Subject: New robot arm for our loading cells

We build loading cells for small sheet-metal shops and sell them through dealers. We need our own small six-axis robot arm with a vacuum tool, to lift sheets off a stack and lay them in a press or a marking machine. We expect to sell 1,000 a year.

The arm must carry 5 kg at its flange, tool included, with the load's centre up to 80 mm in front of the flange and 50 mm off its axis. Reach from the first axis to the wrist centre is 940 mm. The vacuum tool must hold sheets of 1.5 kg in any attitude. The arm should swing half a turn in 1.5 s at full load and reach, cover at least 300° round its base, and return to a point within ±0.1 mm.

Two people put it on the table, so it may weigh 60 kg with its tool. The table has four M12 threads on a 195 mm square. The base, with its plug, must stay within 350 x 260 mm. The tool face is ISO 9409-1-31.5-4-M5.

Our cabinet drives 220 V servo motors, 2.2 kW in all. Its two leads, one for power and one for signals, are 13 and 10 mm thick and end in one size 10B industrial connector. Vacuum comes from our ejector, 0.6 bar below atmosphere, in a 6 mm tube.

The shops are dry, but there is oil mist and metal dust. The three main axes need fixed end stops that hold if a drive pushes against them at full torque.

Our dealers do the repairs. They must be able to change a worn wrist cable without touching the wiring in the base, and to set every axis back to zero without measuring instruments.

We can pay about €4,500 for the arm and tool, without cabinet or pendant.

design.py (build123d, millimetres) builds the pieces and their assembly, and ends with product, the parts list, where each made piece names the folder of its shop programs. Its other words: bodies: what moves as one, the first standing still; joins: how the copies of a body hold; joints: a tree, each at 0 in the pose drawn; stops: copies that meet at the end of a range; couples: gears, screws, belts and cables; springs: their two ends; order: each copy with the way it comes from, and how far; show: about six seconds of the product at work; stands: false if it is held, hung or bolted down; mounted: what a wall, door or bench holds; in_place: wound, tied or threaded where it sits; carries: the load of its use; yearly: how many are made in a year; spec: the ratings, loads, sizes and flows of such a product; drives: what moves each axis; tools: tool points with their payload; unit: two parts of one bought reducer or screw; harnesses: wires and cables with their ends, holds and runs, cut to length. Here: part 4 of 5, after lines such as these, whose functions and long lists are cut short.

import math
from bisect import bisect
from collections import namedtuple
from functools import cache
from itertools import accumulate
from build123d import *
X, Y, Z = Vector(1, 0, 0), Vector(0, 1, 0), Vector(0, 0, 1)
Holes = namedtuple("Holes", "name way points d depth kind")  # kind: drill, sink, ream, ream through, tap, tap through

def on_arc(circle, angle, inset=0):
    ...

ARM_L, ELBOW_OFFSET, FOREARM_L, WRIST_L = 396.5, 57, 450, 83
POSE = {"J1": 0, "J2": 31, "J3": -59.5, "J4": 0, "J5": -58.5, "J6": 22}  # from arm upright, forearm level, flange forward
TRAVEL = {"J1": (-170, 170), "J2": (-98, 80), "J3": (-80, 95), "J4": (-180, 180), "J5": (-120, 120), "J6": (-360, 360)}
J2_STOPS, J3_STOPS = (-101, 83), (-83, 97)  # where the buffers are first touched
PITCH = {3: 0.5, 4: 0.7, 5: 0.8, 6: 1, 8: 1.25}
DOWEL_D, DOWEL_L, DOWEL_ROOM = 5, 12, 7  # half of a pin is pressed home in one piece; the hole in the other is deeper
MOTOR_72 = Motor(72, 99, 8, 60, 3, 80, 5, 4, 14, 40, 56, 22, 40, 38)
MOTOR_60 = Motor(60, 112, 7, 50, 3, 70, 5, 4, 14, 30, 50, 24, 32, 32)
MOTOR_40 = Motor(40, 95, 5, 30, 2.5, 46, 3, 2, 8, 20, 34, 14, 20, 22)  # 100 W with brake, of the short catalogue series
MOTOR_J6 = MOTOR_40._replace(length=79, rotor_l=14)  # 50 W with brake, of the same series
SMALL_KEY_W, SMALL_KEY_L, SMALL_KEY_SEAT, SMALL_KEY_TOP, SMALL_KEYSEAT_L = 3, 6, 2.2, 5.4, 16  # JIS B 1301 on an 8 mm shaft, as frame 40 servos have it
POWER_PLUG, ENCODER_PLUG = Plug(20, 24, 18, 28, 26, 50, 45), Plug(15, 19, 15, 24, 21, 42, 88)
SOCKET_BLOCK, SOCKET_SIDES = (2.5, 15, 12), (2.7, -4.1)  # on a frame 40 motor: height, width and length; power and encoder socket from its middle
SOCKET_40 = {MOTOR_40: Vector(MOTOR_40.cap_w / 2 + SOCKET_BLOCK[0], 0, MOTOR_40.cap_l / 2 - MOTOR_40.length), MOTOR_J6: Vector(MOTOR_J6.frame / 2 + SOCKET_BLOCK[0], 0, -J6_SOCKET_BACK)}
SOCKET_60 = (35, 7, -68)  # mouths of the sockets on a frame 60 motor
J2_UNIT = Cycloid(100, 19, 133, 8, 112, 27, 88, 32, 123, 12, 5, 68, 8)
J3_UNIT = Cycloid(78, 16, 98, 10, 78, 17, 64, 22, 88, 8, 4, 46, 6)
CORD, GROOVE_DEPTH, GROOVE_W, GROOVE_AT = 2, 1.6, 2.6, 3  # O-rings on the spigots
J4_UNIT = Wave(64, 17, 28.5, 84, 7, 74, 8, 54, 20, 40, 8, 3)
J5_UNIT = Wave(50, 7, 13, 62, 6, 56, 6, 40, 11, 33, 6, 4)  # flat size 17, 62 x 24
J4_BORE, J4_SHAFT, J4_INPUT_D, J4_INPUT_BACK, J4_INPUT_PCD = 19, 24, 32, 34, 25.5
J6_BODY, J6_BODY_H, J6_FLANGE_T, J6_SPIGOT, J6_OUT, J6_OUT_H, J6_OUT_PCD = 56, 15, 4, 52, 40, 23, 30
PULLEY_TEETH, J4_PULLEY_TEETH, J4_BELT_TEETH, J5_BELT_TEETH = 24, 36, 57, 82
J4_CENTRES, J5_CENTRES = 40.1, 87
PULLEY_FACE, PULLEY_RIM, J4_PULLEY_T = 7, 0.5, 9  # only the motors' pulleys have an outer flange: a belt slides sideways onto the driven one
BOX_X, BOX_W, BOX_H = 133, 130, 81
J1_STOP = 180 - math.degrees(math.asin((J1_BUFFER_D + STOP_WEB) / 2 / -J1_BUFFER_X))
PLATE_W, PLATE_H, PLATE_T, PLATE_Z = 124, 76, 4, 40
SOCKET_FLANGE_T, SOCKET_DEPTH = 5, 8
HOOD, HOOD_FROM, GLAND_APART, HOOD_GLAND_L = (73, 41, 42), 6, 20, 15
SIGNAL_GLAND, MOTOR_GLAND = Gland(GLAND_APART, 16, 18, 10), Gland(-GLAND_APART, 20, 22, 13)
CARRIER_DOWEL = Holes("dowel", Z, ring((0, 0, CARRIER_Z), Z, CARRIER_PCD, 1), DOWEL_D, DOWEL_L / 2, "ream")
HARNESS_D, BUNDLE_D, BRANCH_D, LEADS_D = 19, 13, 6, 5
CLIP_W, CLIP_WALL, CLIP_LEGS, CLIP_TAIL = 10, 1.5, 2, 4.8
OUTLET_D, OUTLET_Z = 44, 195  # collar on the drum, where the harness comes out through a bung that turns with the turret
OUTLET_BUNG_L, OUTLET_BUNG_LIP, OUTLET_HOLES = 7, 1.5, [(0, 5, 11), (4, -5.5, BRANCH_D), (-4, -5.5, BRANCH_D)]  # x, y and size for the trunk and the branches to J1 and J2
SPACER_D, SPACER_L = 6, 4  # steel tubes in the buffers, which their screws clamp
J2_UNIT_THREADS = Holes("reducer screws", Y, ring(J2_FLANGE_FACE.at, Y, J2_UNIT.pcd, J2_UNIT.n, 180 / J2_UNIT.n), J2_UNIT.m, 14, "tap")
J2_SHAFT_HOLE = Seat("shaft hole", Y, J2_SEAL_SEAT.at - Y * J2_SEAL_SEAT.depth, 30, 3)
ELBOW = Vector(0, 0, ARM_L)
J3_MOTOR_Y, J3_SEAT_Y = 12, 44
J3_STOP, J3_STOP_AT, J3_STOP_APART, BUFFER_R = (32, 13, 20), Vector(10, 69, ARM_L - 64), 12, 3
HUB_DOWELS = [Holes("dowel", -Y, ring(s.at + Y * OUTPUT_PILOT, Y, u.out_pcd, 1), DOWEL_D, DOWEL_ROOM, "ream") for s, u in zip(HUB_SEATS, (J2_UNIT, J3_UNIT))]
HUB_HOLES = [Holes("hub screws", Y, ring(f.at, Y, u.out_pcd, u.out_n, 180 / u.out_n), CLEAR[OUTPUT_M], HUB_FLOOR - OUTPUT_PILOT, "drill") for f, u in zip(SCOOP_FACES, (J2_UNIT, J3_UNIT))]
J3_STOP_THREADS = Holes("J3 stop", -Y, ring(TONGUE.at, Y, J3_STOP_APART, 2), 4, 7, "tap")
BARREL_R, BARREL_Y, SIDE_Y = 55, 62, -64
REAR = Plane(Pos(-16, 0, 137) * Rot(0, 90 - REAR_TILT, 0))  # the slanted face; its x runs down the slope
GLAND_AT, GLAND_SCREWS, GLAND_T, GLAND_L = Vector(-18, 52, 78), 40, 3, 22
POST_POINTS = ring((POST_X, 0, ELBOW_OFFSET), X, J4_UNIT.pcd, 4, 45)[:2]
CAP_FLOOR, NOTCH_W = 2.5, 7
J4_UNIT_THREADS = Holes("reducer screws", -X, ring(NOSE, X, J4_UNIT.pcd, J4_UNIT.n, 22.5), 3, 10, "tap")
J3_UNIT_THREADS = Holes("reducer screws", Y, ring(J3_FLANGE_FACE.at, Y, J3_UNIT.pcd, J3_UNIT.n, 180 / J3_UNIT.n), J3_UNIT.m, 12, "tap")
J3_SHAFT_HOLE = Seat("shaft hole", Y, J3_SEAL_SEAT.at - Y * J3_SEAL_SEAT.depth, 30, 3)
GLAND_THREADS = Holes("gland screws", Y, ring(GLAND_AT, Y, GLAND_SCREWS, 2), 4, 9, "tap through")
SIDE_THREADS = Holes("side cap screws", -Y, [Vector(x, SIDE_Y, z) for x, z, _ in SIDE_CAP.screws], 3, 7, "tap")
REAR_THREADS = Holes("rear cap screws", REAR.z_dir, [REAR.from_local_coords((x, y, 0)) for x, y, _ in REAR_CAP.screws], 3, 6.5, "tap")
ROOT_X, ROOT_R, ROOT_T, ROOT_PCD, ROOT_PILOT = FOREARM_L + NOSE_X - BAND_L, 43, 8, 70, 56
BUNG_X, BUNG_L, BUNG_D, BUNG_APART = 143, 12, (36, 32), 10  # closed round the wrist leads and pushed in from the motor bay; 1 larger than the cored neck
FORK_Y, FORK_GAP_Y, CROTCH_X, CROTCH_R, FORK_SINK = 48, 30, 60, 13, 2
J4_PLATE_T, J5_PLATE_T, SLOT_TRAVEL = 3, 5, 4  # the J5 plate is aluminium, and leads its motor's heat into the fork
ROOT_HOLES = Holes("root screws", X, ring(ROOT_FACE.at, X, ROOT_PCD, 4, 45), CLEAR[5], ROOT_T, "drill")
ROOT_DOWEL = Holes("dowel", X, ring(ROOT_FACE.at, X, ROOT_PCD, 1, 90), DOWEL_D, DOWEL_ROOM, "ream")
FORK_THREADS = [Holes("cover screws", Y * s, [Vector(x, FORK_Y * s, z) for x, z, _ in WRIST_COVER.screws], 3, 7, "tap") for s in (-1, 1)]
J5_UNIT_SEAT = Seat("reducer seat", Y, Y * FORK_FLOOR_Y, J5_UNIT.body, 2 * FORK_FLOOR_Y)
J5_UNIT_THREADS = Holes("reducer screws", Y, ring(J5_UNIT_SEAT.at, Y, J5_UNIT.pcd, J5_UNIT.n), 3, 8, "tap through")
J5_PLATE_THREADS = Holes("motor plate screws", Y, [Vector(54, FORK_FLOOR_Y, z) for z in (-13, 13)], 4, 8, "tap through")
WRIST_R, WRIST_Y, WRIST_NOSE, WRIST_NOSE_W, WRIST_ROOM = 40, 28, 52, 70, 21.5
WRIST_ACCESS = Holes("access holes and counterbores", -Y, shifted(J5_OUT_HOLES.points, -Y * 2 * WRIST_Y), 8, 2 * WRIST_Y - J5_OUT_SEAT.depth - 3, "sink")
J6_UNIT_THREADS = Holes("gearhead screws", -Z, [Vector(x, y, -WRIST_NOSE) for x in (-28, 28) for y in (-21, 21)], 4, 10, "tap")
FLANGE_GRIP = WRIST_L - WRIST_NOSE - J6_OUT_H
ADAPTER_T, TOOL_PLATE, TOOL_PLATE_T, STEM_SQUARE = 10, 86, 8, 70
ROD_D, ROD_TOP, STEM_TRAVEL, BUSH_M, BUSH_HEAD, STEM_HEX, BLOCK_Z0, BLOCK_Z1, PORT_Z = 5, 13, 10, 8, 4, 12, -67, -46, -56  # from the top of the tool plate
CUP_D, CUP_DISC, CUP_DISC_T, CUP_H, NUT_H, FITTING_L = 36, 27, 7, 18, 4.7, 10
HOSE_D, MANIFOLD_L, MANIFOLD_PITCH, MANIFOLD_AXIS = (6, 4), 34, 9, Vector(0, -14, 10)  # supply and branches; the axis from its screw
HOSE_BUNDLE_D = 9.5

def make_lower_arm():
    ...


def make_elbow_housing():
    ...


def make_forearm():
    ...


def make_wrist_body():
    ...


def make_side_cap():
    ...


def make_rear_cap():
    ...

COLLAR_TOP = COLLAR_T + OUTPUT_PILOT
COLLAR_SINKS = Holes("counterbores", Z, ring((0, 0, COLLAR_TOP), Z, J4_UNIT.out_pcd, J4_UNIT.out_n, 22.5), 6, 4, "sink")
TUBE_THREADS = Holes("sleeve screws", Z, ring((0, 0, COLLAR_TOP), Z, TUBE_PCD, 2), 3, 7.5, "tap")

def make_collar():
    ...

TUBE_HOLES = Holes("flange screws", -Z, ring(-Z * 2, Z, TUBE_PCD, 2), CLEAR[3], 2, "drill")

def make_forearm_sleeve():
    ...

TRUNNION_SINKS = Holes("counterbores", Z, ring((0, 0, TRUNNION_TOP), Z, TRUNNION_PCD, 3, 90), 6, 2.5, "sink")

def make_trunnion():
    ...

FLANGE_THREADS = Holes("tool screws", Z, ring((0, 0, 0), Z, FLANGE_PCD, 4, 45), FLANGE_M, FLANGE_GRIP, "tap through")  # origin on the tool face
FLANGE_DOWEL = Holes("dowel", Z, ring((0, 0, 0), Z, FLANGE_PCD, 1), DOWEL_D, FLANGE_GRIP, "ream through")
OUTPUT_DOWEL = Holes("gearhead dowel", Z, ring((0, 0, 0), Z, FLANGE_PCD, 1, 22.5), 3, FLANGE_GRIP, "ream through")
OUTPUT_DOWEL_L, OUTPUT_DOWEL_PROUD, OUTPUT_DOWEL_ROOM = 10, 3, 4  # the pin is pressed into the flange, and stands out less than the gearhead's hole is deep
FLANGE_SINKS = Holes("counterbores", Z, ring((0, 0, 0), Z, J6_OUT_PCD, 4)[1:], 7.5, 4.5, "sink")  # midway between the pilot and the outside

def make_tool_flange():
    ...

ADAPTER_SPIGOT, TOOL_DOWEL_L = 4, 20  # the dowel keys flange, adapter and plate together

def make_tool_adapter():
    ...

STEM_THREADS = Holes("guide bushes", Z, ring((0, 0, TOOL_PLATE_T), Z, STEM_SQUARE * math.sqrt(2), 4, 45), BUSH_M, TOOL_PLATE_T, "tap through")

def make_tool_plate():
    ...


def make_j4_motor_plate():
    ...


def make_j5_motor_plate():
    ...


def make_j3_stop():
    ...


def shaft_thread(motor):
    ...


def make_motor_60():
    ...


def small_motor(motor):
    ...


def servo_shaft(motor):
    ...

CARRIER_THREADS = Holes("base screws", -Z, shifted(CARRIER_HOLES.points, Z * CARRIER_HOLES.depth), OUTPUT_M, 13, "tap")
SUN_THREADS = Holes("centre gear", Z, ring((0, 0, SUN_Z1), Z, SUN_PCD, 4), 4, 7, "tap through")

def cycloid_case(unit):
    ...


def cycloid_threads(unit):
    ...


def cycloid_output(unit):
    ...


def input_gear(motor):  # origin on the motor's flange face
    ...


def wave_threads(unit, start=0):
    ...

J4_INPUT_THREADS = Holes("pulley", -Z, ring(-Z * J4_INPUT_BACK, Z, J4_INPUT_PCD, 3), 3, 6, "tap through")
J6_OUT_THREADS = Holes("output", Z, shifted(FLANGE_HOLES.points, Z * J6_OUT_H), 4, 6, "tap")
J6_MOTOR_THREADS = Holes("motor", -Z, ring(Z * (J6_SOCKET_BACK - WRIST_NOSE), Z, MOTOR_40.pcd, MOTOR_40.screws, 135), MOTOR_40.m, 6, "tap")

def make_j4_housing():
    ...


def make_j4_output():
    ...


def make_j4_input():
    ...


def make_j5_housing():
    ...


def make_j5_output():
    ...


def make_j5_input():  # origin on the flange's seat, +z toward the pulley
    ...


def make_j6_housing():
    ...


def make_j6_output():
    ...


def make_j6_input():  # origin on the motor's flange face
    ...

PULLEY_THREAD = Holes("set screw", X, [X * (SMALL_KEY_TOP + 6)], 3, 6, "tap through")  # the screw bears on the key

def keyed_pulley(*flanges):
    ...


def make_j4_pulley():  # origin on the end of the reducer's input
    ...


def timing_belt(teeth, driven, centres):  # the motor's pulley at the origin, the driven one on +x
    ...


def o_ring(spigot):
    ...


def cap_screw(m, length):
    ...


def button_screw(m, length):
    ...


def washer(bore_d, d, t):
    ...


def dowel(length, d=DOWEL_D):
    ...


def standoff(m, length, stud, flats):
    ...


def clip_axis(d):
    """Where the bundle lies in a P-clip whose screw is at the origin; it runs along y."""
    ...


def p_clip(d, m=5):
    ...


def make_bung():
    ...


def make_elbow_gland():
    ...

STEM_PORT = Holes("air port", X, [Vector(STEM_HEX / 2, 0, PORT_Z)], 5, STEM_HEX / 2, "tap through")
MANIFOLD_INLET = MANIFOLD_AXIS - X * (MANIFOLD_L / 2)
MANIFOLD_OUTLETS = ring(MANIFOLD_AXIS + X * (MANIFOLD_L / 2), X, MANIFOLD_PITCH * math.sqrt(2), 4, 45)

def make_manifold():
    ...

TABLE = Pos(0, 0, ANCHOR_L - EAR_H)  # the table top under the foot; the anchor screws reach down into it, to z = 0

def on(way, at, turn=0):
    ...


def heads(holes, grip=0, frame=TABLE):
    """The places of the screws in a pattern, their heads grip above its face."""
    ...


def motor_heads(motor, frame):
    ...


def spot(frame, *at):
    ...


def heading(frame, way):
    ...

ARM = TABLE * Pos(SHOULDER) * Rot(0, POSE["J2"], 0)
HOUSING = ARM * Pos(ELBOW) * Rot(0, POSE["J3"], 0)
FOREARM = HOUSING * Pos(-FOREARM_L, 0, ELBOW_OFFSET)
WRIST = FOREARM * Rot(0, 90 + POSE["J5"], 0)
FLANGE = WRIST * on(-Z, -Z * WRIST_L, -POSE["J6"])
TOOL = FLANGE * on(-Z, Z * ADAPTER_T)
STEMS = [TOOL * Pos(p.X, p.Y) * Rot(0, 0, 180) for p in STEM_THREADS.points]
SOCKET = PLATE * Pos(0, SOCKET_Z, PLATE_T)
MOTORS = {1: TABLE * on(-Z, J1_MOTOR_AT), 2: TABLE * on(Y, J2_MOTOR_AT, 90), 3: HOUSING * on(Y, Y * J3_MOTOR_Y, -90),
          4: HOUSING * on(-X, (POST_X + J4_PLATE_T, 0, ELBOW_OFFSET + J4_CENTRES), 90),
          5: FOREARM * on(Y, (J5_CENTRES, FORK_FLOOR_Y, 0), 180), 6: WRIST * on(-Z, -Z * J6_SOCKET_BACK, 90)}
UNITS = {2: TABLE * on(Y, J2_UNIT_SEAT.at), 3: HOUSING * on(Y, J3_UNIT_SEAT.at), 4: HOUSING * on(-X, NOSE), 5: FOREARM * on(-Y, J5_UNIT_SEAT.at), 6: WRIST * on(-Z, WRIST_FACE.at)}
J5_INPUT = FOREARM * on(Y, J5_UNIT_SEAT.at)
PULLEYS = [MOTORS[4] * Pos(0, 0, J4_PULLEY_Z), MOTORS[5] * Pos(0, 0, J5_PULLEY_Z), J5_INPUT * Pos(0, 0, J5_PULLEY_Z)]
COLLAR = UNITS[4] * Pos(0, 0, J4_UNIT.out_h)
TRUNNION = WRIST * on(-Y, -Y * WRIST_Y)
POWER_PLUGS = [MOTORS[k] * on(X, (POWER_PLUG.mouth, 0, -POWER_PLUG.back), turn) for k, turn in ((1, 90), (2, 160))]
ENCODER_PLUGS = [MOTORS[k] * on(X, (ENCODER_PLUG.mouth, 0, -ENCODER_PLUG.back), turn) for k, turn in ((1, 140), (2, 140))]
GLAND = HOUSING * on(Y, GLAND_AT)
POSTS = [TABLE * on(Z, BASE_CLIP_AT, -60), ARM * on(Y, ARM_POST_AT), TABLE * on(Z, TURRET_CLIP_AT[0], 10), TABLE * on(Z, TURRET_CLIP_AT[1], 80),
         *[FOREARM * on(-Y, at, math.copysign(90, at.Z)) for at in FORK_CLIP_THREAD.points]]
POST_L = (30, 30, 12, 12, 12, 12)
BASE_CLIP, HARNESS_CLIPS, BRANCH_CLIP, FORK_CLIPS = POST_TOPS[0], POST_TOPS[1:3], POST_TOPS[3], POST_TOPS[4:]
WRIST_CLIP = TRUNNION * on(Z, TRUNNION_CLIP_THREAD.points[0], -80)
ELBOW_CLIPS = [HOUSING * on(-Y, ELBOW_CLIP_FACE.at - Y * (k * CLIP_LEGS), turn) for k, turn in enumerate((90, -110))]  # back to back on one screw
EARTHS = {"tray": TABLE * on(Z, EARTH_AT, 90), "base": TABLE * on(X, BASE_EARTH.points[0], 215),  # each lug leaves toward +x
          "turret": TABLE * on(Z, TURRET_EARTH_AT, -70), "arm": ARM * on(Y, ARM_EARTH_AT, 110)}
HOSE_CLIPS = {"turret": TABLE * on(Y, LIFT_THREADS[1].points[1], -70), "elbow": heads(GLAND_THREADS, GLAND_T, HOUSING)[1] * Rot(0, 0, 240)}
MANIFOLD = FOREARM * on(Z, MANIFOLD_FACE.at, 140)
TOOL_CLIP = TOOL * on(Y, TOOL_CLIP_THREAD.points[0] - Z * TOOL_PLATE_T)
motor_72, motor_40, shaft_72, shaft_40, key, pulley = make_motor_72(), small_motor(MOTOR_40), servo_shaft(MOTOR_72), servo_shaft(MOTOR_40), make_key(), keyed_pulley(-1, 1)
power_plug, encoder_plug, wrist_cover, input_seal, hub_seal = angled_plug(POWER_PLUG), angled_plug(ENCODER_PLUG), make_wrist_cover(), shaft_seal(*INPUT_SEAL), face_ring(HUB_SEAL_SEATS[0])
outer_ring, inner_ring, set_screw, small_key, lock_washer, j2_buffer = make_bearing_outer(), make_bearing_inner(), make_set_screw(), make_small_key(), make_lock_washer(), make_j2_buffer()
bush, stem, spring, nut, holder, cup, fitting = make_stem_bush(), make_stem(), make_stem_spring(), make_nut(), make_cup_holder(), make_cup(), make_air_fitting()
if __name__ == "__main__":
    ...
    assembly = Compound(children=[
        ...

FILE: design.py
        *[place * cap_screw(5, 20) for place in heads(J2_UNIT_THREADS, J2_UNIT.flange_t)],  # J2 case screw
        *[frame * on(Y, hole.at) * input_seal for frame, hole in ((TABLE, J2_SHAFT_HOLE), (HOUSING, J3_SHAFT_HOLE))],  # Input seal
        ARM * make_lower_arm(),  # Lower arm-1
        *[place * cap_screw(6, 20) for place in heads(HUB_HOLES[0], 0, ARM)],  # Shoulder screw
        *[place * cap_screw(6, 20) for place in heads(HUB_HOLES[1], 0, ARM)],  # Elbow screw
        *[heads(holes, -DOWEL_L / 2, frame)[0] * dowel(DOWEL_L) for holes, frame in ((CARRIER_DOWEL, TABLE), (HUB_DOWELS[0], ARM), (HUB_DOWELS[1], ARM), (ROOT_DOWEL, FOREARM))],  # Dowel
        ARM * on(-Y, J3_STOP_AT) * make_j3_stop(),  # J3 stop-1
        *[place * button_screw(4, 10) for place in heads(J3_STOP_THREADS, SPACER_L, ARM)],  # J3 stop screw
        HOUSING * make_elbow_housing(),  # Elbow housing-1
        UNITS[3] * cycloid_case(J3_UNIT),  # J3 reducer case-1
        ARM * on(Y, ELBOW + Y * J3_SEAT_Y) * cycloid_output(J3_UNIT),  # J3 reducer output-1
        MOTORS[3] * input_gear(MOTOR_60),  # J3 reducer input gear-1
        UNITS[3] * Pos(0, 0, -2 * GROOVE_AT) * o_ring(J3_UNIT.spigot),  # Small spigot seal-1
        *[place * cap_screw(4, 20) for place in heads(J3_UNIT_THREADS, J3_UNIT.flange_t, HOUSING)],  # J3 case screw
        MOTORS[3] * make_motor_60(),  # Elbow motor-1
        MOTORS[3] * servo_shaft(MOTOR_60),  # Elbow motor shaft-1
        *[place * cap_screw(5, 14) for place in motor_heads(MOTOR_60, MOTORS[3])],  # Elbow motor screw
        HOUSING * on(-Y, Y * SIDE_Y) * make_side_cap(),  # Side cap-1
        *[place * cap_screw(3, 8) for place in heads(SIDE_THREADS, CAP_FLOOR, HOUSING)],  # Side cap screw
        HOUSING * REAR.location * make_rear_cap(),  # Rear cap-1
        *[place * cap_screw(3, 8) for place in heads(REAR_THREADS, CAP_FLOOR, HOUSING)],  # Rear cap screw
        GLAND * make_elbow_gland(),  # Elbow gland-1
        *[heads(GLAND_THREADS, GLAND_T + k * CLIP_LEGS, HOUSING)[k] * button_screw(4, 12) for k in (0, 1)],  # Gland screw
        *[MOTORS[k] * motor_40 for k in (4, 5)],  # Small motor
        *[MOTORS[k] * shaft_40 for k in (4, 5)],  # Small motor shaft
        MOTORS[6] * small_motor(MOTOR_J6),  # J6 motor-1
        MOTORS[6] * servo_shaft(MOTOR_J6),  # J6 motor shaft-1
        *[place * cap_screw(3, 8) for place in motor_heads(MOTOR_40, MOTORS[4])],  # Small motor screw
        *[place * cap_screw(3, 10) for place in motor_heads(MOTOR_40, MOTORS[5])],  # J5 motor screw
        *[place * cap_screw(3, 10) for place in motor_heads(MOTOR_J6, MOTORS[6])],  # J6 motor screw
        *[place * pulley for place in PULLEYS[:2]],  # Pulley
        PULLEYS[2] * keyed_pulley(),  # J5 pulley-1
        *[place * small_key for place in PULLEYS],  # Pulley key
        *[place * on(X, X * (SMALL_KEY_SEAT + SMALL_KEY_W + 4)) * set_screw for place in PULLEYS],  # Set screw
        MOTORS[4] * make_j4_motor_plate(),  # J4 motor plate-1
        *[HOUSING * on(X, p + X * J4_PLATE_T) * washer(5.3, 10, 1) for p in POST_POINTS],  # J4 plate washer
        *[HOUSING * on(X, p + X * (J4_PLATE_T + 1)) * cap_screw(5, 16) for p in POST_POINTS],  # J4 plate screw
        PULLEYS[0] * timing_belt(J4_BELT_TEETH, J4_PULLEY_TEETH, J4_CENTRES),  # J4 belt-1
        UNITS[4] * Pos(0, 0, -J4_INPUT_BACK) * make_j4_pulley(),  # J4 pulley-1
        *[place * cap_screw(3, 14) for place in heads(J4_INPUT_THREADS, J4_PULLEY_T, UNITS[4])],  # J4 pulley screw
        UNITS[4] * make_j4_housing(),  # J4 reducer housing-1
        UNITS[4] * make_j4_output(),  # J4 reducer output-1
        UNITS[4] * make_j4_input(),  # J4 reducer input-1
        *[place * cap_screw(3, 16) for place in heads(J4_UNIT_THREADS, J4_UNIT.flange_t, HOUSING)],  # J4 housing screw
        COLLAR * make_collar(),  # Collar-1
        *[place * cap_screw(3, 16) for place in heads(COLLAR_SINKS, -COLLAR_SINKS.depth, COLLAR)],  # Collar screw
        COLLAR * on(-Z, Z * COLLAR_TOP) * make_forearm_sleeve(),  # Forearm sleeve-1
        *[place * button_screw(3, 8) for place in heads(TUBE_THREADS, TUBE_HOLES.depth, COLLAR)],  # Sleeve screw
        FOREARM * make_forearm(),  # Forearm-1
        *[FOREARM * on(-X, p - X * ROOT_T) * cap_screw(5, 18) for p in ROOT_HOLES.points],  # Forearm screw
        *[FOREARM * on(Y * s, Y * (s * FORK_Y)) * wrist_cover for s in (-1, 1)],  # Wrist cover
        *[place * cap_screw(3, 8) for holes in FORK_THREADS for place in heads(holes, CAP_FLOOR, FOREARM)],  # Wrist cover screw
        MOTORS[5] * make_j5_motor_plate(),  # J5 motor plate-1
        *[place * washer(4.3, 9, 0.8) for place in heads(J5_PLATE_THREADS, J5_PLATE_T, FOREARM)],  # J5 plate washer
        *[place * cap_screw(4, 12) for place in heads(J5_PLATE_THREADS, J5_PLATE_T + 0.8, FOREARM)],  # J5 plate screw
        PULLEYS[1] * timing_belt(J5_BELT_TEETH, PULLEY_TEETH, J5_CENTRES),  # J5 belt-1
        UNITS[5] * make_j5_housing(),  # J5 reducer housing-1
        WRIST * on(-Y, J5_UNIT_SEAT.at) * make_j5_output(),  # J5 reducer output-1
        J5_INPUT * make_j5_input(),  # J5 reducer input-1
        *[place * cap_screw(3, 12) for place in heads(J5_UNIT_THREADS, J5_UNIT.flange_t, FOREARM)],  # J5 housing screw
        WRIST * make_wrist_body(),  # Wrist body-1
        *[place * button_screw(4, 8) for place in heads(WRIST_ACCESS, -WRIST_ACCESS.depth, WRIST)],  # J5 output screw
        TRUNNION * make_trunnion(),  # Trunnion-1
        *[place * cap_screw(3, 16) for place in heads(TRUNNION_SINKS, -TRUNNION_SINKS.depth, TRUNNION)],  # Trunnion screw
        UNITS[6] * make_j6_housing(),  # J6 reducer housing-1
        FLANGE * Pos(0, 0, WRIST_NOSE - WRIST_L) * make_j6_output(),  # J6 reducer output-1
        MOTORS[6] * make_j6_input(),  # J6 reducer input-1
        *[place * cap_screw(4, 12) for place in heads(J6_UNIT_THREADS, J6_FLANGE_T, WRIST)],  # J6 housing screw
        FLANGE * make_tool_flange(),  # Tool flange-1
        *[place * cap_screw(4, 8) for place in heads(FLANGE_SINKS, -FLANGE_SINKS.depth, FLANGE)],  # Flange screw
        heads(OUTPUT_DOWEL, -FLANGE_GRIP - OUTPUT_DOWEL_PROUD, FLANGE)[0] * dowel(OUTPUT_DOWEL_L, OUTPUT_DOWEL.d),  # Flange dowel-1
        heads(FLANGE_DOWEL, (ADAPTER_T - TOOL_DOWEL_L) / 2, FLANGE)[0] * dowel(TOOL_DOWEL_L),  # Tool dowel-1
        FLANGE * make_tool_adapter(),  # Tool adapter-1
        TOOL * Pos(0, 0, -TOOL_PLATE_T) * make_tool_plate(),  # Tool plate-1
        *[place * button_screw(5, 25) for place in heads(FLANGE_THREADS, ADAPTER_T + TOOL_PLATE_T, FLANGE)],  # Tool screw
        *[place * bush for place in STEMS],  # Stem bush
        *[place * stem for place in STEMS],  # Stem
        *[place * Pos(0, 0, BLOCK_Z1) * spring for place in STEMS],  # Stem spring
        *[place * nut for place in STEMS],  # Stem nut
        *[place * Pos(0, 0, NUT_H) * nut for place in STEMS],  # Stem lock nut
        *[place * Pos(0, 0, BLOCK_Z0) * holder for place in STEMS],  # Cup holder
        *[place * Pos(0, 0, BLOCK_Z0) * cup for place in STEMS],  # Cup
        *[heads(STEM_PORT, 0, place)[0] * fitting for place in STEMS],  # Air fitting
        *[place * standoff(5, POST_L[0], 6, 8) for place in POSTS[:2]],  # Long clip post
        *[place * standoff(5, POST_L[2], 6, 8) for place in POSTS[2:]],  # Short clip post
        BASE_CLIP * p_clip(BUNDLE_D),  # Base clip-1
        *[place * p_clip(HARNESS_D) for place in HARNESS_CLIPS],  # Harness clip
        BRANCH_CLIP * p_clip(BRANCH_D),  # Branch clip-1
        *[place * p_clip(LEADS_D) for place in FORK_CLIPS],  # Fork clip
        *[place * p_clip(LEADS_D) for place in ELBOW_CLIPS],  # Elbow clip
        *[place * p_clip(HOSE_D[0]) for place in HOSE_CLIPS.values()],  # Hose clip
        *[place * Pos(0, 0, CLIP_LEGS) * button_screw(5, 8) for place in (BASE_CLIP, *HARNESS_CLIPS, BRANCH_CLIP, *FORK_CLIPS, ELBOW_CLIPS[1], HOSE_CLIPS["turret"])],  # Clip screw
        FOREARM * on(X, X * BUNG_X) * make_bung(),  # Cable bung-1
        WRIST_CLIP * p_clip(LEADS_D, 3),  # Wrist clip-1
        WRIST_CLIP * Pos(0, 0, CLIP_LEGS) * button_screw(3, 6),  # Wrist clip screw-1
        MANIFOLD * make_manifold(),  # Manifold-1
        TOOL_CLIP * p_clip(HOSE_BUNDLE_D, 3),  # Tool clip-1
        TOOL_CLIP * Pos(0, 0, CLIP_LEGS) * button_screw(3, 8),  # Tool clip screw-1
        MANIFOLD * Pos(0, 0, CLIP_LEGS) * button_screw(4, 8),  # Manifold screw-1
    ])


# ---------------------------------------------------------------- wiring
# The mains breaker, the fuses, the six current-limited servo stages, the brake outputs and the two-channel stop circuit are in the cabinet; it cuts torque and closes the brakes.
# The ejector and its valve stand in the cell. Base, turret and lower arm have an earth wire each; the other links take it from the motor bolted to their bare faces.
# Earth: AWG18 from one splice behind the socket, 0.05 ohm of wire to the wrist.
# Motors: 220 V three-phase from stage 1 to 6, in 600 V wire; J1 and J2 4.2 A (AWG20), J3 2.6 A (AWG22), J4 to J6 1.1 A (AWG24).
# Brakes: 24 V from brake output 1 to 6, 0.3 to 0.4 A, two wires each (AWG26).
# Encoders: 5 V, 0.36 A in all (AWG28), and one screened RS-485 pair each to input 1 to 6, through the battery board.
# The screens pass every plug on pin 7; the board joins them to the earthed tray and to the screen of the cabinet's lead.
# Turn counters: 3.6 V, 0.4 mA in all (AWG28), from the cell on the battery board.
FOUR, SIX = range(1, 5), range(1, 7)
MOTOR_WIRE = {1: (20, 4.2), 2: (20, 4.2), 3: (22, 2.6), 4: (24, 1.1), 5: (24, 1.1), 6: (24, 1.1)}  # AWG, amps
DATA_PAIR, DATA_PAIR_D = "2xAWG28 screened twisted-pair PTFE robot cable", 2.7
DATA_PINS, SUPPLY_PINS = (3, 4, 7), (1, 2, 5, 6)

def end(copy, by, frame, at, out, row=None, **more):
    return {"on": copy, "by": by, "at": spot(frame, at), "out": heading(frame, out), **({"row": heading(frame, row)} if row else {}), **more}


def clip(copy, frame, d, **more):
    return {"by": copy, "at": spot(frame, clip_axis(d)), "along": heading(frame, Y), **more}


def way(frame, *points):
    return [spot(frame, p) for p in points]


def coil(frame, *turns):
    """Points round the frame's z, from their radius, angle and height."""
    return way(frame, *[(*on_arc((0, 0, r), angle)[:2], z) for r, angle, z in turns])


def motor_leads(k):
    gauge, amps = MOTOR_WIRE[k]
    leads = [(f"U{k}", gauge, "red", amps), (f"V{k}", gauge, "white", amps), (f"W{k}", gauge, "black", amps), ("PE", 18, "green-yellow", 0), (f"BRAKE{k}", 26, "brown", 0.4), (f"BRAKE{k}R", 26, "blue", 0.4)]
    return [(pin, net, f"AWG{size} {colour} flex PTFE 600 V", load) for pin, (net, size, colour, load) in enumerate(leads, 1)]


def encoder_cores(k):
    return list(enumerate([("+5V", "red", 0.06), ("GND", "black", 0.06), (f"SD{k}P", "blue", 0.01), (f"SD{k}N", "violet", 0.01), ("VBAT", "brown", 0.001), ("GND", "grey", 0.001), SCREEN], 1))


def cable(kind, d, start, to, cores):
    return {"kind": kind, "d": d, "from": start, "to": to, "cores": [[net, str(pin), str(pin), colour, amps] for pin, (net, colour, amps) in cores]}


def data_pair(k, start, to):
    return cable(DATA_PAIR, DATA_PAIR_D, start, to, [(pin, core) for pin, core in encoder_cores(k) if pin in DATA_PINS])


def fine_wires(k, start, to, pins):
    return [[net, f"{start}.{pin}", f"{to}.{pin}", f"AWG28 {colour} flex PTFE 600 V", amps] for pin, (net, colour, amps) in encoder_cores(k) if pin in pins]


def motor_plugs(k, copy, motor, **more):
    """The power plug and the encoder plug of a frame 40 motor."""
    return {f"{name}{k}": end(copy, plug, MOTORS[k], SOCKET_40[motor] + Y * side, X, Z, **more) for name, plug, side in zip("me", ("Micro-Fit 2x3", "JST GH 7"), SOCKET_SIDES)}


def jacket_end(place, toward, link):
    """Where a data pair leaves its jacket, just past the last clip: its cores and drain go on to the motor's plug."""
    return {"by": "strip", "body": link, "at": spot(place, clip_axis(LEADS_D) + toward * CLIP_W), "along": heading(place, toward)}


def wrist_lead(k, plugs, strip, holds, runs):
    """The wearing stretch from the elbow to J5 or J6: a spare part, made on the bench with its plugs at both ends."""
    return {"name": f"Leads {k}", "after": LAID_AFTER, "ends": {**couplers(k, "Arm", -Y), "strip": strip, **plugs}, "holds": holds, "runs": runs,
            "wires": [*[[net, f"p{k}.{pin}", f"m{k}.{pin}", size, amps] for pin, net, size, amps in motor_leads(k)],
                      *fine_wires(k, f"c{k}", f"e{k}", SUPPLY_PINS), *fine_wires(k, "strip", f"e{k}", DATA_PINS)],
            "cables": [data_pair(k, f"c{k}", "strip")]}


def over_j4(k, side):
    """The holds at both ends of the stretch that twists with J4."""
    return {"elbow": clip(f"Elbow clip-{k - 4}", ELBOW_CLIPS[k - 5], LEADS_D, after="Clip screw-7"),
            "neck": {"by": "Cable bung-1", "at": spot(FOREARM, BUNG_X + BUNG_L / 2, 0, side * BUNG_APART / 2), "along": heading(FOREARM, X), "after": "Cable bung-1"}}


def couplers(k, other, out, **more):
    """One half of each plug pair under the rear cap, where the leads of J5 and J6 part from the arm's harness."""
    return {f"{name}{k}": {"by": plug, "body": "elbow", "at": spot(HOUSING, at), "out": heading(HOUSING, out), "row": heading(HOUSING, X), "mates": f"{other}.{name}{k}", "keyed": "numbered sleeve", **more}
            for name, plug, at in zip("pc", ("Micro-Fit 2x3", "PicoBlade 7"), COUPLERS[k])}


COUPLERS = {5: [(45, 2, 62), (38, 2, 73)], 6: [(42, 2, 48), (32, 2, 55)]}  # power and encoder
INSERT_X = BOX_X + PLATE_T - SOCKET_DEPTH
SCREEN, EARTH_WIRE = ("SCREEN", "green", 0), "AWG18 green-yellow flex PTFE 600 V"
PHASES, BRAKES = ([(net, "black", amps) for k in SIX for _, net, _, amps in motor_leads(k)[cores]] for cores in (slice(3), slice(4, 6)))
INLET_NETS = [("+5V", "red", 0.36), ("GND", "black", 0.36), *[core for k in SIX for _, core in encoder_cores(k)[2:4]], SCREEN]
# Socket and hood are both pinned from these two lists. Power: 1 to 18 phases, 19 to 24 spare, 25 and 26 the earth contacts of the frame. Signal: 1 to 15 encoders, 16 to 27 brakes.
FRAME_EARTHS = (25, 26)
POWER_PINS = [*enumerate(PHASES, 1), *zip(FRAME_EARTHS, [("PE", "green-yellow 1.5 mm2", 0), ("PE", "green-yellow", 0)])]  # in the hood: the lead's earth core, and the tail of its screen
SIGNAL_PINS = list(enumerate([(net, f"{colour} 0.5 mm2", amps) for net, colour, amps in INLET_NETS[:2]] + INLET_NETS[2:] + BRAKES, 1))
SOCKET_PIN = {net: f"{insert}.{pin}" for insert, pins in (("power", POWER_PINS), ("signal", SIGNAL_PINS)) for pin, (net, _, _) in pins if net != "PE"}
LAID_AFTER = "J6 housing screw-1"  # lugs, clips and bungs are closed after that
ARM_HARNESS = {
    "name": "Arm", "after": LAID_AFTER,
    "ends": {
        "power": end("Connector plate-1", f"heavy-duty {POWER_PINS[-1][0]}", TABLE, (INSERT_X, 6, 54), -X, drawn="Base socket-1", amps=10),
        "signal": end("Connector plate-1", f"heavy-duty {SIGNAL_PINS[-1][0]}", TABLE, (INSERT_X, -22, 54), -X, drawn="Base socket-1", amps=4),
        "earths": {"by": "splice", "at": spot(TABLE, 68, -32, 64), "along": heading(TABLE, Vector(1, 0.7, 0))},
        **{f"{name} earth": end(f"Earth screw-{k}", "ring M5", place, (0, 0, 0), X, Z, after=f"Earth screw-{k}") for k, (name, place) in zip(FOUR, EARTHS.items())},
        **{f"b{k}": {"board": "Battery board-1", "ref": f"J{k}", "keyed": "numbered sleeve"} for k in SIX}, "inlet": {"board": "Battery board-1", "ref": "J7"},
        **{f"m{k}": end(f"Large motor-{k}", "M23 6", POWER_PLUGS[k - 1], (POWER_PLUG.reach, 0, POWER_PLUG.rise), X, drawn=f"Power plug-{k}", fitted_in_place=True) for k in (1, 2)},
        **{f"e{k}": end(f"Large motor-{k}", "M17 7", ENCODER_PLUGS[k - 1], (ENCODER_PLUG.reach, 0, ENCODER_PLUG.rise), X, drawn=f"Encoder plug-{k}", fitted_in_place=True) for k in (1, 2)},
        "m3": end("Elbow motor-1", "Micro-Fit 2x3", MOTORS[3], (SOCKET_60[0], -SOCKET_60[1], SOCKET_60[2]), Z, Y, fitted_in_place=True),
        "e3": end("Elbow motor-1", "JST GH 7", MOTORS[3], SOCKET_60, Z, Y, fitted_in_place=True),
        **motor_plugs(4, "Small motor-1", MOTOR_40, fitted_in_place=True),
        **{name: half for k in COUPLERS for name, half in couplers(k, f"Leads {k}", Y, fitted_in_place=True).items()},
    },
    "holds": {
        "fan": {"at": spot(TABLE, 102, 4, 60), "along": heading(TABLE, -X)}, "base": clip("Base clip-1", BASE_CLIP, BUNDLE_D, after="Clip screw-1"),
        **{name: {"by": "Turret bung-1", "at": spot(TABLE, x, y, OUTLET_Z + (OUTLET_BUNG_LIP - OUTLET_BUNG_L) / 2), "along": heading(TABLE, Z), "after": "Turret bung-1"}
           for name, (x, y, _) in zip(("outlet", "outlet 1", "outlet 2"), OUTLET_HOLES)},
        **{name: clip(f"Harness clip-{k}", place, HARNESS_D, after=f"Clip screw-{k + 1}") for k, name, place in zip(FOUR, ("shoulder", "turret"), HARNESS_CLIPS)},
        "j1": clip("Branch clip-1", BRANCH_CLIP, BRANCH_D, after="Clip screw-4"), "j2": {"at": spot(TABLE, -47, -32, 219), "along": heading(TABLE, Vector(-1, -1, -1))},
        "gland": {"by": "Elbow gland-1", "at": spot(GLAND, 0, 0, GLAND_L / 2), "along": heading(GLAND, Z)},
    },
    "runs": [
        ["power", 29, "fan", 60, "base"], ["signal", 45, "fan"], {"via": ["signal", 60, *way(TABLE, (98, -32, 56)), "inlet"], "cover": "twisted"},
        ["fan", 52, "earths"], ["fan", 100, *way(TABLE, (80, 30, 52), (62, 42, 36)), "tray earth"],
        ["power", 200, *way(TABLE, (104, 14, 66), (72, 22, 66), (60, 42, 60), (78, 46, 52), (96, 20, 48)), "base earth"],  # long enough for the tray to lie outside
        ["turret", 56, "turret earth"], ["shoulder", 58, "arm earth"],
        *[[f"b{k}", length, "base"] for k, length in zip(SIX, (48, 48, 56, 61, 60, 70))],
        # J1: the wires lie loose in braids, in an open coil under the liner, which winds up and lets out with the turret and gives the tray its slack
        {"via": ["base", 410, *coil(TABLE, (46, -70, 48), (48, -130, 36), (48, -190, 28), (46, -250, 26), (36, -305, 32), (15, -335, 54)),
                 *way(TABLE, (2, 5, 80), (0, 5, 110), (0, 5, 170)), "outlet"], "cover": "braid"},
        {"via": ["base", 350, *coil(TABLE, (38, -65, 58), (38, -130, 50), (36, -190, 44), (32, -250, 42), (20, -310, 48)),
                 *way(TABLE, (7, -5, 76), (4, -5.5, 110), (4, -5.5, 170)), "outlet 1"], "cover": "braid"},
        {"via": ["base", 305, *coil(TABLE, (44, -65, 62), (44, -130, 60), (42, -190, 54), (34, -240, 50), (14, -260, 56)),
                 *way(TABLE, (-6, -4, 78), (-4, -5.5, 110), (-4, -5.5, 170)), "outlet 2"], "cover": "braid"},
        # Outside the castings every wire but an earth lies in a closed sleeve or in the conduit
        *[{"via": via, "cover": "sleeve"} for via in (
            ["outlet", 59, *way(TABLE, (2, 16, 213)), "turret"], ["outlet 1", 65, *way(TABLE, (22, -11, 212)), "j1"], ["outlet 2", 74, *way(TABLE, (-10, -11, 218), (-28, -19, 226)), "j2"],
            ["j1", 70, *way(TABLE, (78, -32, 198)), "m1"], ["j1", 105, *way(TABLE, (82, -16, 220), (72, -20, 250)), "e1"], ["j2", 48, "m2"], ["j2", 90, *way(TABLE, (-48, -66, 198)), "e2"])],
        {"via": ["turret", 280, *way(TABLE, (-12, 105, 196), (-58, 135, 198), (-90, 115, 255)), "shoulder"], "cover": "conduit 14"},
        {"via": ["shoulder", 552, *way(ARM, (14, 103, 200), (10, 95, 330), (9, 98, 360), (4, 120, ARM_L)), *way(HOUSING, (-8, 140, 45)), "gland"], "cover": "conduit 14"},
        ["gland", 130, *way(HOUSING, (-8, 15, 64), (-7, -15, 44)), "m3"], ["gland", 135, *way(HOUSING, (-4, 15, 66), (5, -15, 46)), "e3"],
        ["gland", 85, *way(HOUSING, (0, 26, 66), (14, 10, 60)), "m4"], ["gland", 90, *way(HOUSING, (0, 28, 66), (14, 12, 55)), "e4"],
        *[["gland", length, *way(HOUSING, (at[0] / 2 - 7, 30, at[2] / 2 + 38)), f"{name}{k}"] for k in COUPLERS for name, at, length in zip("pc", COUPLERS[k], (95, 90))],
    ],
    "wires": [*[["PE", f"power.{pin}", f"{name}.1", "1.5 mm2 green-yellow"] for pin, name in zip(FRAME_EARTHS, ("earths", "base earth"))],
              *[["PE", "earths.1", f"{name} earth.1", EARTH_WIRE] for name in ("tray", "turret", "arm")],
              *[[net, SOCKET_PIN.get(net, "earths.1"), f"{'p' if k in COUPLERS else 'm'}{k}.{pin}", size, amps] for k in SIX for pin, net, size, amps in motor_leads(k)],
              *[[net, SOCKET_PIN[net], f"inlet.{pin}", f"AWG26 {colour} PTFE", amps] for pin, (net, colour, amps) in enumerate(INLET_NETS, 1)],
              *[wire for k in SIX for wire in fine_wires(k, f"b{k}", f"c{k}" if k in COUPLERS else f"e{k}", SUPPLY_PINS)]],
    "cables": [data_pair(k, f"b{k}", f"c{k}" if k in COUPLERS else f"e{k}") for k in SIX],
}
WRIST_LEADS = [  # each passes the J5 motor in one of its flutes, and is plugged under the left cover once its motor is in
    wrist_lead(5, motor_plugs(5, "Small motor-2", MOTOR_40, after="J5 plate screw-1"), jacket_end(FORK_CLIPS[0], Y, "forearm"),
               {**over_j4(5, 1), "fork": clip("Fork clip-1", FORK_CLIPS[0], LEADS_D, after="Clip screw-5")}, [
        ["p5", 105, *way(HOUSING, (26, -28, 58)), "elbow"], ["c5", 125, *way(HOUSING, (24, -36, 62)), "elbow"],
        ["elbow", 296, *way(HOUSING, (-60, 0, ELBOW_OFFSET + 3), (-150, 0, ELBOW_OFFSET + 3)), "neck"],
        {"via": ["neck", 135, *way(FOREARM, (124, -3, 10), (110, -14, 14), (104, -30, 17), (96, -50, 21)), "fork"], "cover": "braid"},
        ["fork", 48, *way(FOREARM, (41, -50, 14)), "m5"], ["fork", CLIP_W, "strip", 52, *way(FOREARM, (38, -53, 10), (48, -51, -4)), "e5"]]),
    wrist_lead(6, motor_plugs(6, "J6 motor-1", MOTOR_J6), jacket_end(WRIST_CLIP, -Y, "wrist"),
               {**over_j4(6, -1), "fork": clip("Fork clip-2", FORK_CLIPS[1], LEADS_D, after="Clip screw-6"), "wrist": clip("Wrist clip-1", WRIST_CLIP, LEADS_D, after="Wrist clip screw-1")}, [
        ["p6", 85, *way(HOUSING, (18, -26, 38)), "elbow"], ["c6", 130, *way(HOUSING, (24, -36, 44)), "elbow"],
        ["elbow", 300, *way(HOUSING, (-60, 0, ELBOW_OFFSET - 3), (-150, 0, ELBOW_OFFSET - 3)), "neck"],
        {"via": ["neck", 135, *way(FOREARM, (124, -3, -10), (110, -14, -14), (104, -30, -17), (96, -50, -21)), "fork"], "cover": "braid"},
        # J5: a coil round the axis, which winds up and lets out like a clock spring
        {"via": ["fork", 238, *coil(TRUNNION, *[(28 - k / 2, -50 - 60 * k, min(27, 40 - 3.5 * k)) for k in range(7)]), "wrist"], "cover": "braid"},
        ["wrist", 52, *coil(TRUNNION, (17, 215, 17), (6, 180, 13)), "m6"], ["wrist", CLIP_W, "strip", 58, *coil(TRUNNION, (17, 205, 18), (4, 120, 15)), "e6"]]),
]
FLOOR_CABLES = [("Encoder lead", "Hood gland-1", SIGNAL_GLAND, "27x0.14 screened twisted-pair cable", SIGNAL_PINS, 4), ("Motor lead", "Motor lead gland-1", MOTOR_GLAND, "19x0.75 screened cable 500 V", POWER_PINS, 10)]
CABINET_LEADS = [
    {"name": name, "after": copy,
     "ends": {"hood": end("Hood-1", f"heavy-duty {pins[-1][0]}", SOCKET, (gland.x, 0, HOOD_FROM + HOOD[2] + HOOD_GLAND_L), Z, drawn=copy, amps=amps),
              "cabinet": {"by": "open", "at": spot(TABLE, 345, 1.5 * gland.x, gland.cable / 2 + 1), "out": heading(TABLE, -X)}},
     "runs": [["hood", 153, "cabinet"]], "cables": [cable(kind, gland.cable, "hood", "cabinet", pins)]}
    for name, copy, gland, kind, pins, amps in FLOOR_CABLES]
AIR_LINE = {
    "name": "Vacuum line",
    "ends": {"ejector": {"by": "open", "at": spot(TABLE, 260, 50, HOSE_D[0] / 2 + 1), "out": heading(TABLE, Vector(-1, 1, 1))}, "inlet": end("Manifold-1", "fitting", MANIFOLD, MANIFOLD_INLET, -X)},
    "holds": {name: clip(f"Hose clip-{k}", place, HOSE_D[0]) for k, (name, place) in zip(FOUR, HOSE_CLIPS.items())},
    "runs": [["ejector", 550, *way(TABLE, (190, 220, 70), (110, 160, 130)), "turret"],
             ["turret", 832, *way(TABLE, (-60, 125, 185), (-112, 110, 262)), *way(ARM, (-18, 97, 50), (-8, 103, 200), (-10, 95, 330), (-10, 98, 360), (-12, 116, ARM_L)), *way(HOUSING, (25, 110, 70)), "elbow"],
             ["elbow", 385, *way(FOREARM, (330, 70, -10), (230, 35, 25)), "inlet"]],
    "cables": [{"kind": "clear PU hose 6x4", "d": HOSE_D[0], "from": "ejector", "to": "inlet"}],
}
CUP_HOSES = {
    "name": "Cup hoses",
    "ends": {**{f"outlet {k}": end("Manifold-1", "fitting", MANIFOLD, outlet, X) for k, outlet in zip(FOUR, MANIFOLD_OUTLETS)},
             **{f"cup {k}": end(f"Air fitting-{k}", "fitting", stem, STEM_PORT.points[0] + X * FITTING_L, X) for k, stem in zip(FOUR, STEMS)}},
    "holds": {"gather": {"at": spot(MANIFOLD, MANIFOLD_AXIS + X * 50), "along": heading(MANIFOLD, X)}, "tool": clip("Tool clip-1", TOOL_CLIP, HOSE_BUNDLE_D)},
    "runs": [*[[f"outlet {k}", 34, "gather"] for k in FOUR], ["gather", 450, *way(FOREARM, (40, 135, 25)), *way(TOOL, (15, 100, 70)), "tool"],
             *[["tool", length, *way(TOOL, (p.X - 38, 0.6 * p.Y + 14, PORT_Z + 5)), f"cup {k}"] for k, p, length in zip(FOUR, STEM_THREADS.points, (130, 125, 160, 125))]],
    "cables": [{"kind": "clear PU hose 4x2.5", "d": HOSE_D[1], "from": f"outlet {k}", "to": f"cup {k}"} for k in FOUR],
}
HARNESSES = [ARM_HARNESS, *WRIST_LEADS, *CABINET_LEADS, AIR_LINE, CUP_HOSES]


# ---------------------------------------------------------------- product
def made(name, material, finish):
    return {name: {"folder": name.lower().replace(" ", "_"), "material": material, "finish": finish}}


def bought(name, material, finish, grams, *threads, **more):
    return {"bought": name, "material": material, "finish": finish, "grams": grams, "threads": [t for group in threads for t in group], **more}


def female(holes, pitch=None):
    return [{"male": False, "d": holes.d, "pitch": pitch or PITCH[holes.d], "from": list(p), "to": list(p - holes.way * holes.depth)} for p in holes.points]


def male(d, start, end, pitch=None):
    return [{"male": True, "d": d, "pitch": pitch or PITCH[d], "from": list(start), "to": list(end)}]


def spacer(m, length, stud, grams):
    return bought(f"male-female hexagon standoff M{m} x {length} + {stud}", "brass", "nickel", grams, male(m, (0, 0, 0), (0, 0, -stud)), female(Holes("top", Z, [Z * length], m, min(10, length - 1), "tap")))


def copies(name, last, first=1):
    return [f"{name}-{k}" for k in range(first, last + 1)]


def put(names, way=None, travel=40, frame=TABLE):
    step = {"put": [names] if isinstance(names, str) else names}
    return step if way is None else {**step, "from": heading(frame, way), "travel": travel}


def led(name, frame, *moves):
    """A step whose way in has corners, given from its place outward."""
    return {"put": [name], "path": [[round(v * move.length, 3) for v in heading(frame, move)] for move in moves]}


def hinge(name, carrier, moves, frame, way, **more):
    return {"name": name, "type": "hinge", "on": carrier, "moves": moves, "at": spot(frame, 0, 0, 0), "axis": heading(frame, way), **more}


def axis(name, *words):
    return hinge(name, *words, range=[round(end - POSE[name], 2) for end in STOPS.get(name, TRAVEL[name])])


STOPS = {"J1": (-J1_STOP, J1_STOP), "J2": J2_STOPS, "J3": J3_STOPS}
STOPPED_BY = {"J1": [["J1 buffer-1", "Base-1"]] * 2, "J2": [["Lower arm-1", f"J2 buffer-{k}"] for k in (1, 2)], "J3": [["Elbow housing-1", "J3 stop-1"]] * 2}
RED, BLACK, CAP_GREY, ANODISED = "#a51c35 paint", "#1f2023 paint", "#33353b plastic", "#1c1d20 anodised"
SERVO = "AC servo motor 220 V {} W, frame {}, {} N m, 3000 rpm rated and 5000 at most, with 24 V brake, 17-bit absolute encoder and shaft seal"
LARGE_MOTOR, ELBOW_MOTOR = SERVO.format(750, 72, 2.39), SERVO.format(400, 60, 1.27)
SMALL_MOTOR, J6_MOTOR = (SERVO.format(watts, 40, torque) + f", {3.5 * torque:.2f} N m peak, {motor.length} long, with power and encoder sockets in its side" for watts, torque, motor in ((100, 0.32, MOTOR_40), (50, 0.16, MOTOR_J6)))
REDUCERS = {1: "hollow cycloidal reducer, 27 to 1, 150 N m, with main bearings and output seal", 2: "cycloidal reducer size 25, 81 to 1, 245 N m, with main bearings, output seal and input gear",
            3: "cycloidal reducer, 81 to 1, 100 N m, with main bearings, output seal and input gear", 4: "strain wave reducer, hollow unit 17, 50 to 1, 16 N m, bore 19, eight screws, crossed roller bearing",
            5: "strain wave reducer, flat unit 17 with input shaft, 50 to 1, 11 N m, crossed roller bearing", 6: "strain wave reducer, gearhead 14 for frame 40, 50 to 1, 5.4 N m, crossed roller bearing, output screws on a 30 mm circle"}
CONNECTOR = "heavy-duty connector 10B, earthed frame with two 12-pole modules 250 V 10 A and one 36-pole module 32 V 4 A, with latched hood"
BALL_BEARING, PLUNGER, BELLOWS = "sealed ball bearing 6808 C3, 40 x 52 x 7", "suction cup level compensator M8, stroke 10, side port M5", "bellows suction cup 36 mm with cleated lip for oily sheet, 1.5 folds, nitrile, M6 male, 34 N, at least 18.5 N sideways on oil"
STANDARD = {  # cap screws are class 12.9, zinc-flake coated; screws into metal have a locking patch, which is not drawn
    "ISO7380 M12x30": ["Anchor screw"], "ISO7380 M4x14": ["Tray screw"], "ISO7380 M3x6": ["Board screw", "Wrist clip screw"],
    "ISO7380 M4x8": ["Manifold screw", "J5 output screw"], "ISO7380 M3x8": ["Tool clip screw", "Sleeve screw"], "ISO7380 M3x5": ["Rating plate screw"], "ISO7380 M6x10": ["Grease plug"], "ISO7380 M4x12": ["Gland screw", "J2 buffer screw"],
    "ISO7380 M4x10": ["Plate screw", "Socket screw", "J3 stop screw"], "ISO7380 M5x25": ["Tool screw"], "ISO7380 M5x8": ["Clip screw", "Earth screw"],
    "ISO4762 M6x30": ["Carrier screw"], "ISO4762 M5x40": ["J1 case screw"], "ISO4762 M4x14": ["Gear screw"], "ISO4762 M6x10": ["J1 buffer screw"],
    "ISO4762 M5x14": ["Large motor screw", "Elbow motor screw"], "ISO4762 M5x20": ["Shaft screw", "J2 case screw"], "ISO4762 M6x20": ["Shoulder screw", "Elbow screw"],
    "ISO4762 M4x20": ["J3 case screw"], "ISO4762 M5x16": ["J4 plate screw"], "ISO4762 M3x8": ["Side cap screw", "Rear cap screw", "Wrist cover screw", "Small motor screw"],
    "ISO4762 M3x10": ["J5 motor screw", "J6 motor screw"], "ISO4762 M3x14": ["J4 pulley screw"], "ISO4762 M3x16": ["J4 housing screw", "Collar screw", "Trunnion screw"], "ISO4762 M5x18": ["Forearm screw"],
    "ISO4762 M3x12": ["J5 housing screw"], "ISO4762 M4x8": ["Flange screw"], "ISO4762 M4x12": ["J5 plate screw", "J6 housing screw"],
    "ISO4026 M3x4": ["Set screw"], "ISO7089 M5": ["J4 plate washer"], "ISO7089 M4": ["J5 plate washer"], "ISO2338 5x12": ["Dowel"], "ISO2338 3x10": ["Flange dowel"], "ISO2338 5x20": ["Tool dowel"],
    "ISO4032 M5": ["Stem nut", "Stem lock nut"], "CLINCH M3": ["Spacer nut"], "CLINCH M4": ["Tab nut"], "CLINCH M5": ["Tray nut"]}
SHELF_NUTS = [*copies("Spacer nut", 4), *copies("Tray nut", 2)]
TURRET_CLIPS, TURRET_CLIP_SCREWS = ["Harness clip-2", "Branch clip-1"], copies("Clip screw", 4, 3)

product = {
    "name": "Six-axis loading robot, 5 kg, 940 mm, with four-cup vacuum tool",
    "yearly": 1000,
    "pieces": {
        **made("Base", "ductile iron", BLACK), **made("Turret", "ductile iron", RED), **made("Lower arm", "ductile iron", RED),
        **made("Elbow housing", "aluminium A356", RED), **made("Forearm", "aluminium A356", RED), **made("Wrist body", "aluminium A356", RED),
        **made("Side cap", "ABS", CAP_GREY), **made("Rear cap", "ABS", CAP_GREY), **made("Wrist cover", "ABS", "#232428 plastic"),
        **made("Connector plate", "steel DC01", BLACK), **made("Tray", "steel DC01", "zinc steel"), **made("Rating plate", "aluminium 5052-H32", "aluminium"),
        **made("J4 motor plate", "steel DC01", "zinc steel"), **made("J5 motor plate", "aluminium 6061-T6", "aluminium"), **made("Battery board", "FR4", "green"),
        **made("Base sleeve", "steel C45", "blackened steel"), **made("Centre gear", "case-hardening steel 16MnCr5", "bright steel"), **made("Pinion", "case-hardening steel 16MnCr5", "bright steel"),
        **made("Collar", "aluminium 6061-T6", ANODISED), **made("Forearm sleeve", "acetal (POM)", "white plastic"), **made("Trunnion", "steel C45", "blackened steel"),
        **made("Tool flange", "steel C45", "nickel"), **made("Tool adapter", "aluminium 6061-T6", ANODISED), **made("Tool plate", "aluminium 6061-T6", "aluminium"),
        **made("J1 buffer", "TPU", "#c9cc8e plastic"), **made("J2 buffer", "TPU", "#d9dc3c plastic"), **made("J3 stop", "TPU", "#232428 plastic"),
        **made("Stem spring", "stainless steel 304", "stainless steel"), **made("J1 stop pin", "alloy steel 42CrMo4", "blackened steel"), **made("Sleeve liner", "acetal (POM)", "white plastic"),
        **{name: {"bought": size, "finish": "zinc steel"} for size, names in STANDARD.items() for name in names},
        "Large motor": bought(LARGE_MOTOR, "aluminium", BLACK, 2150, *[male(p.thread, (p.mouth, 0, -p.back), (p.mouth - 9, 0, -p.back), 1) for p in (POWER_PLUG, ENCODER_PLUG)]),
        "Large motor shaft": bought(LARGE_MOTOR, "steel", "bright steel", 450, female(shaft_thread(MOTOR_72))),
        "Elbow motor": bought(ELBOW_MOTOR, "aluminium", BLACK, 1300),
        "Elbow motor shaft": bought(ELBOW_MOTOR, "steel", "bright steel", 250, female(shaft_thread(MOTOR_60))),
        "Small motor": bought(SMALL_MOTOR, "aluminium", BLACK, 550),
        "Small motor shaft": bought(SMALL_MOTOR, "steel", "bright steel", 70),
        "J6 motor": bought(J6_MOTOR, "aluminium", BLACK, 450),
        "J6 motor shaft": bought(J6_MOTOR, "steel", "bright steel", 55),
        "Power plug": bought("angled circular servo power plug M20, 6 pins, 500 V 15 A", "PA6", "black plastic", 45, female(Holes("nut", -Z, [-Z * 7], POWER_PLUG.thread, 7, "tap"), 1)),
        "Encoder plug": bought("angled circular encoder plug M15, 7 pins, screened", "PA6", "black plastic", 25, female(Holes("nut", -Z, [-Z * 7], ENCODER_PLUG.thread, 7, "tap"), 1)),
        "J1 reducer case": bought(REDUCERS[1], "alloy steel", "bright steel", 2100),
        "J1 reducer carrier": bought(REDUCERS[1], "alloy steel", "grey steel", 1700, female(CARRIER_THREADS)),
        "J1 reducer sun": bought(REDUCERS[1], "alloy steel", "bright steel", 240, female(SUN_THREADS)),
        "J2 reducer case": bought(REDUCERS[2], "alloy steel", "grey steel", 1400),
        "J2 reducer output": bought(REDUCERS[2], "alloy steel", "bright steel", 2300, female(cycloid_threads(J2_UNIT))),
        "J2 reducer input gear": bought(REDUCERS[2], "alloy steel", "bright steel", 90),
        "J3 reducer case": bought(REDUCERS[3], "alloy steel", "grey steel", 600),
        "J3 reducer output": bought(REDUCERS[3], "alloy steel", "bright steel", 820, female(cycloid_threads(J3_UNIT))),
        "J3 reducer input gear": bought(REDUCERS[3], "alloy steel", "bright steel", 70),
        "J4 reducer housing": bought(REDUCERS[4], "alloy steel", "blackened steel", 680),
        "J4 reducer output": bought(REDUCERS[4], "bearing steel", "bright steel", 200, female(wave_threads(J4_UNIT, 22.5))),
        "J4 reducer input": bought(REDUCERS[4], "alloy steel", "bright steel", 90, female(J4_INPUT_THREADS)),
        "J5 reducer housing": bought(REDUCERS[5], "alloy steel", "grey steel", 265),
        "J5 reducer output": bought(REDUCERS[5], "bearing steel", "bright steel", 140, female(wave_threads(J5_UNIT))),
        "J5 reducer input": bought(REDUCERS[5], "alloy steel", "bright steel", 25),
        "J6 reducer housing": bought(REDUCERS[6], "alloy steel", "#5a5854 steel", 240, female(J6_MOTOR_THREADS)),
        "J6 reducer output": bought(REDUCERS[6], "bearing steel", "bright steel", 150, female(J6_OUT_THREADS)),
        "J6 reducer input": bought(REDUCERS[6], "alloy steel", "bright steel", 35),
        **{name: bought(f"timing pulley HTD 3M, 24 teeth, 6 mm belt, bore 8 with keyway, {flanges}", "aluminium 6061", "aluminium", grams, female(PULLEY_THREAD))
           for name, flanges, grams in (("Pulley", "two flanges", 7), ("J5 pulley", "no flanges", 6))},
        "J4 pulley": bought("timing pulley HTD 3M, 36 teeth, 6 mm belt, bore 19, one flange, three screw holes", "aluminium 6061", "aluminium", 17),
        "J4 belt": bought("timing belt round-tooth 3 mm, 6 wide, endless, 171 long, 57 teeth", "rubber", "black rubber", 2.5, flexible=True),
        "J5 belt": bought("timing belt round-tooth 3 mm, 6 wide, endless, 246 long, 82 teeth", "rubber", "black rubber", 3.3, flexible=True),
        "Bearing outer ring": bought(BALL_BEARING, "bearing steel", "ground steel", 19),
        "Bearing inner ring": bought(BALL_BEARING, "bearing steel", "ground steel", 14),
        "Sleeve seal": bought("rotary shaft seal 32 x 45 x 7, type A, nbr", "rubber", "black rubber", 12),
        "Input seal": bought("rotary shaft seal 22 x 35 x 7, type A, fkm", "rubber", "black rubber", 9),
        "Large spigot seal": bought("O-ring 96 x 2, nbr", "rubber", "black rubber", 1.2),
        "Small spigot seal": bought("O-ring 74 x 2, nbr", "rubber", "black rubber", 0.9),
        "Sleeve flange seal": bought("O-ring 44 x 2, nbr", "rubber", "black rubber", 0.6),
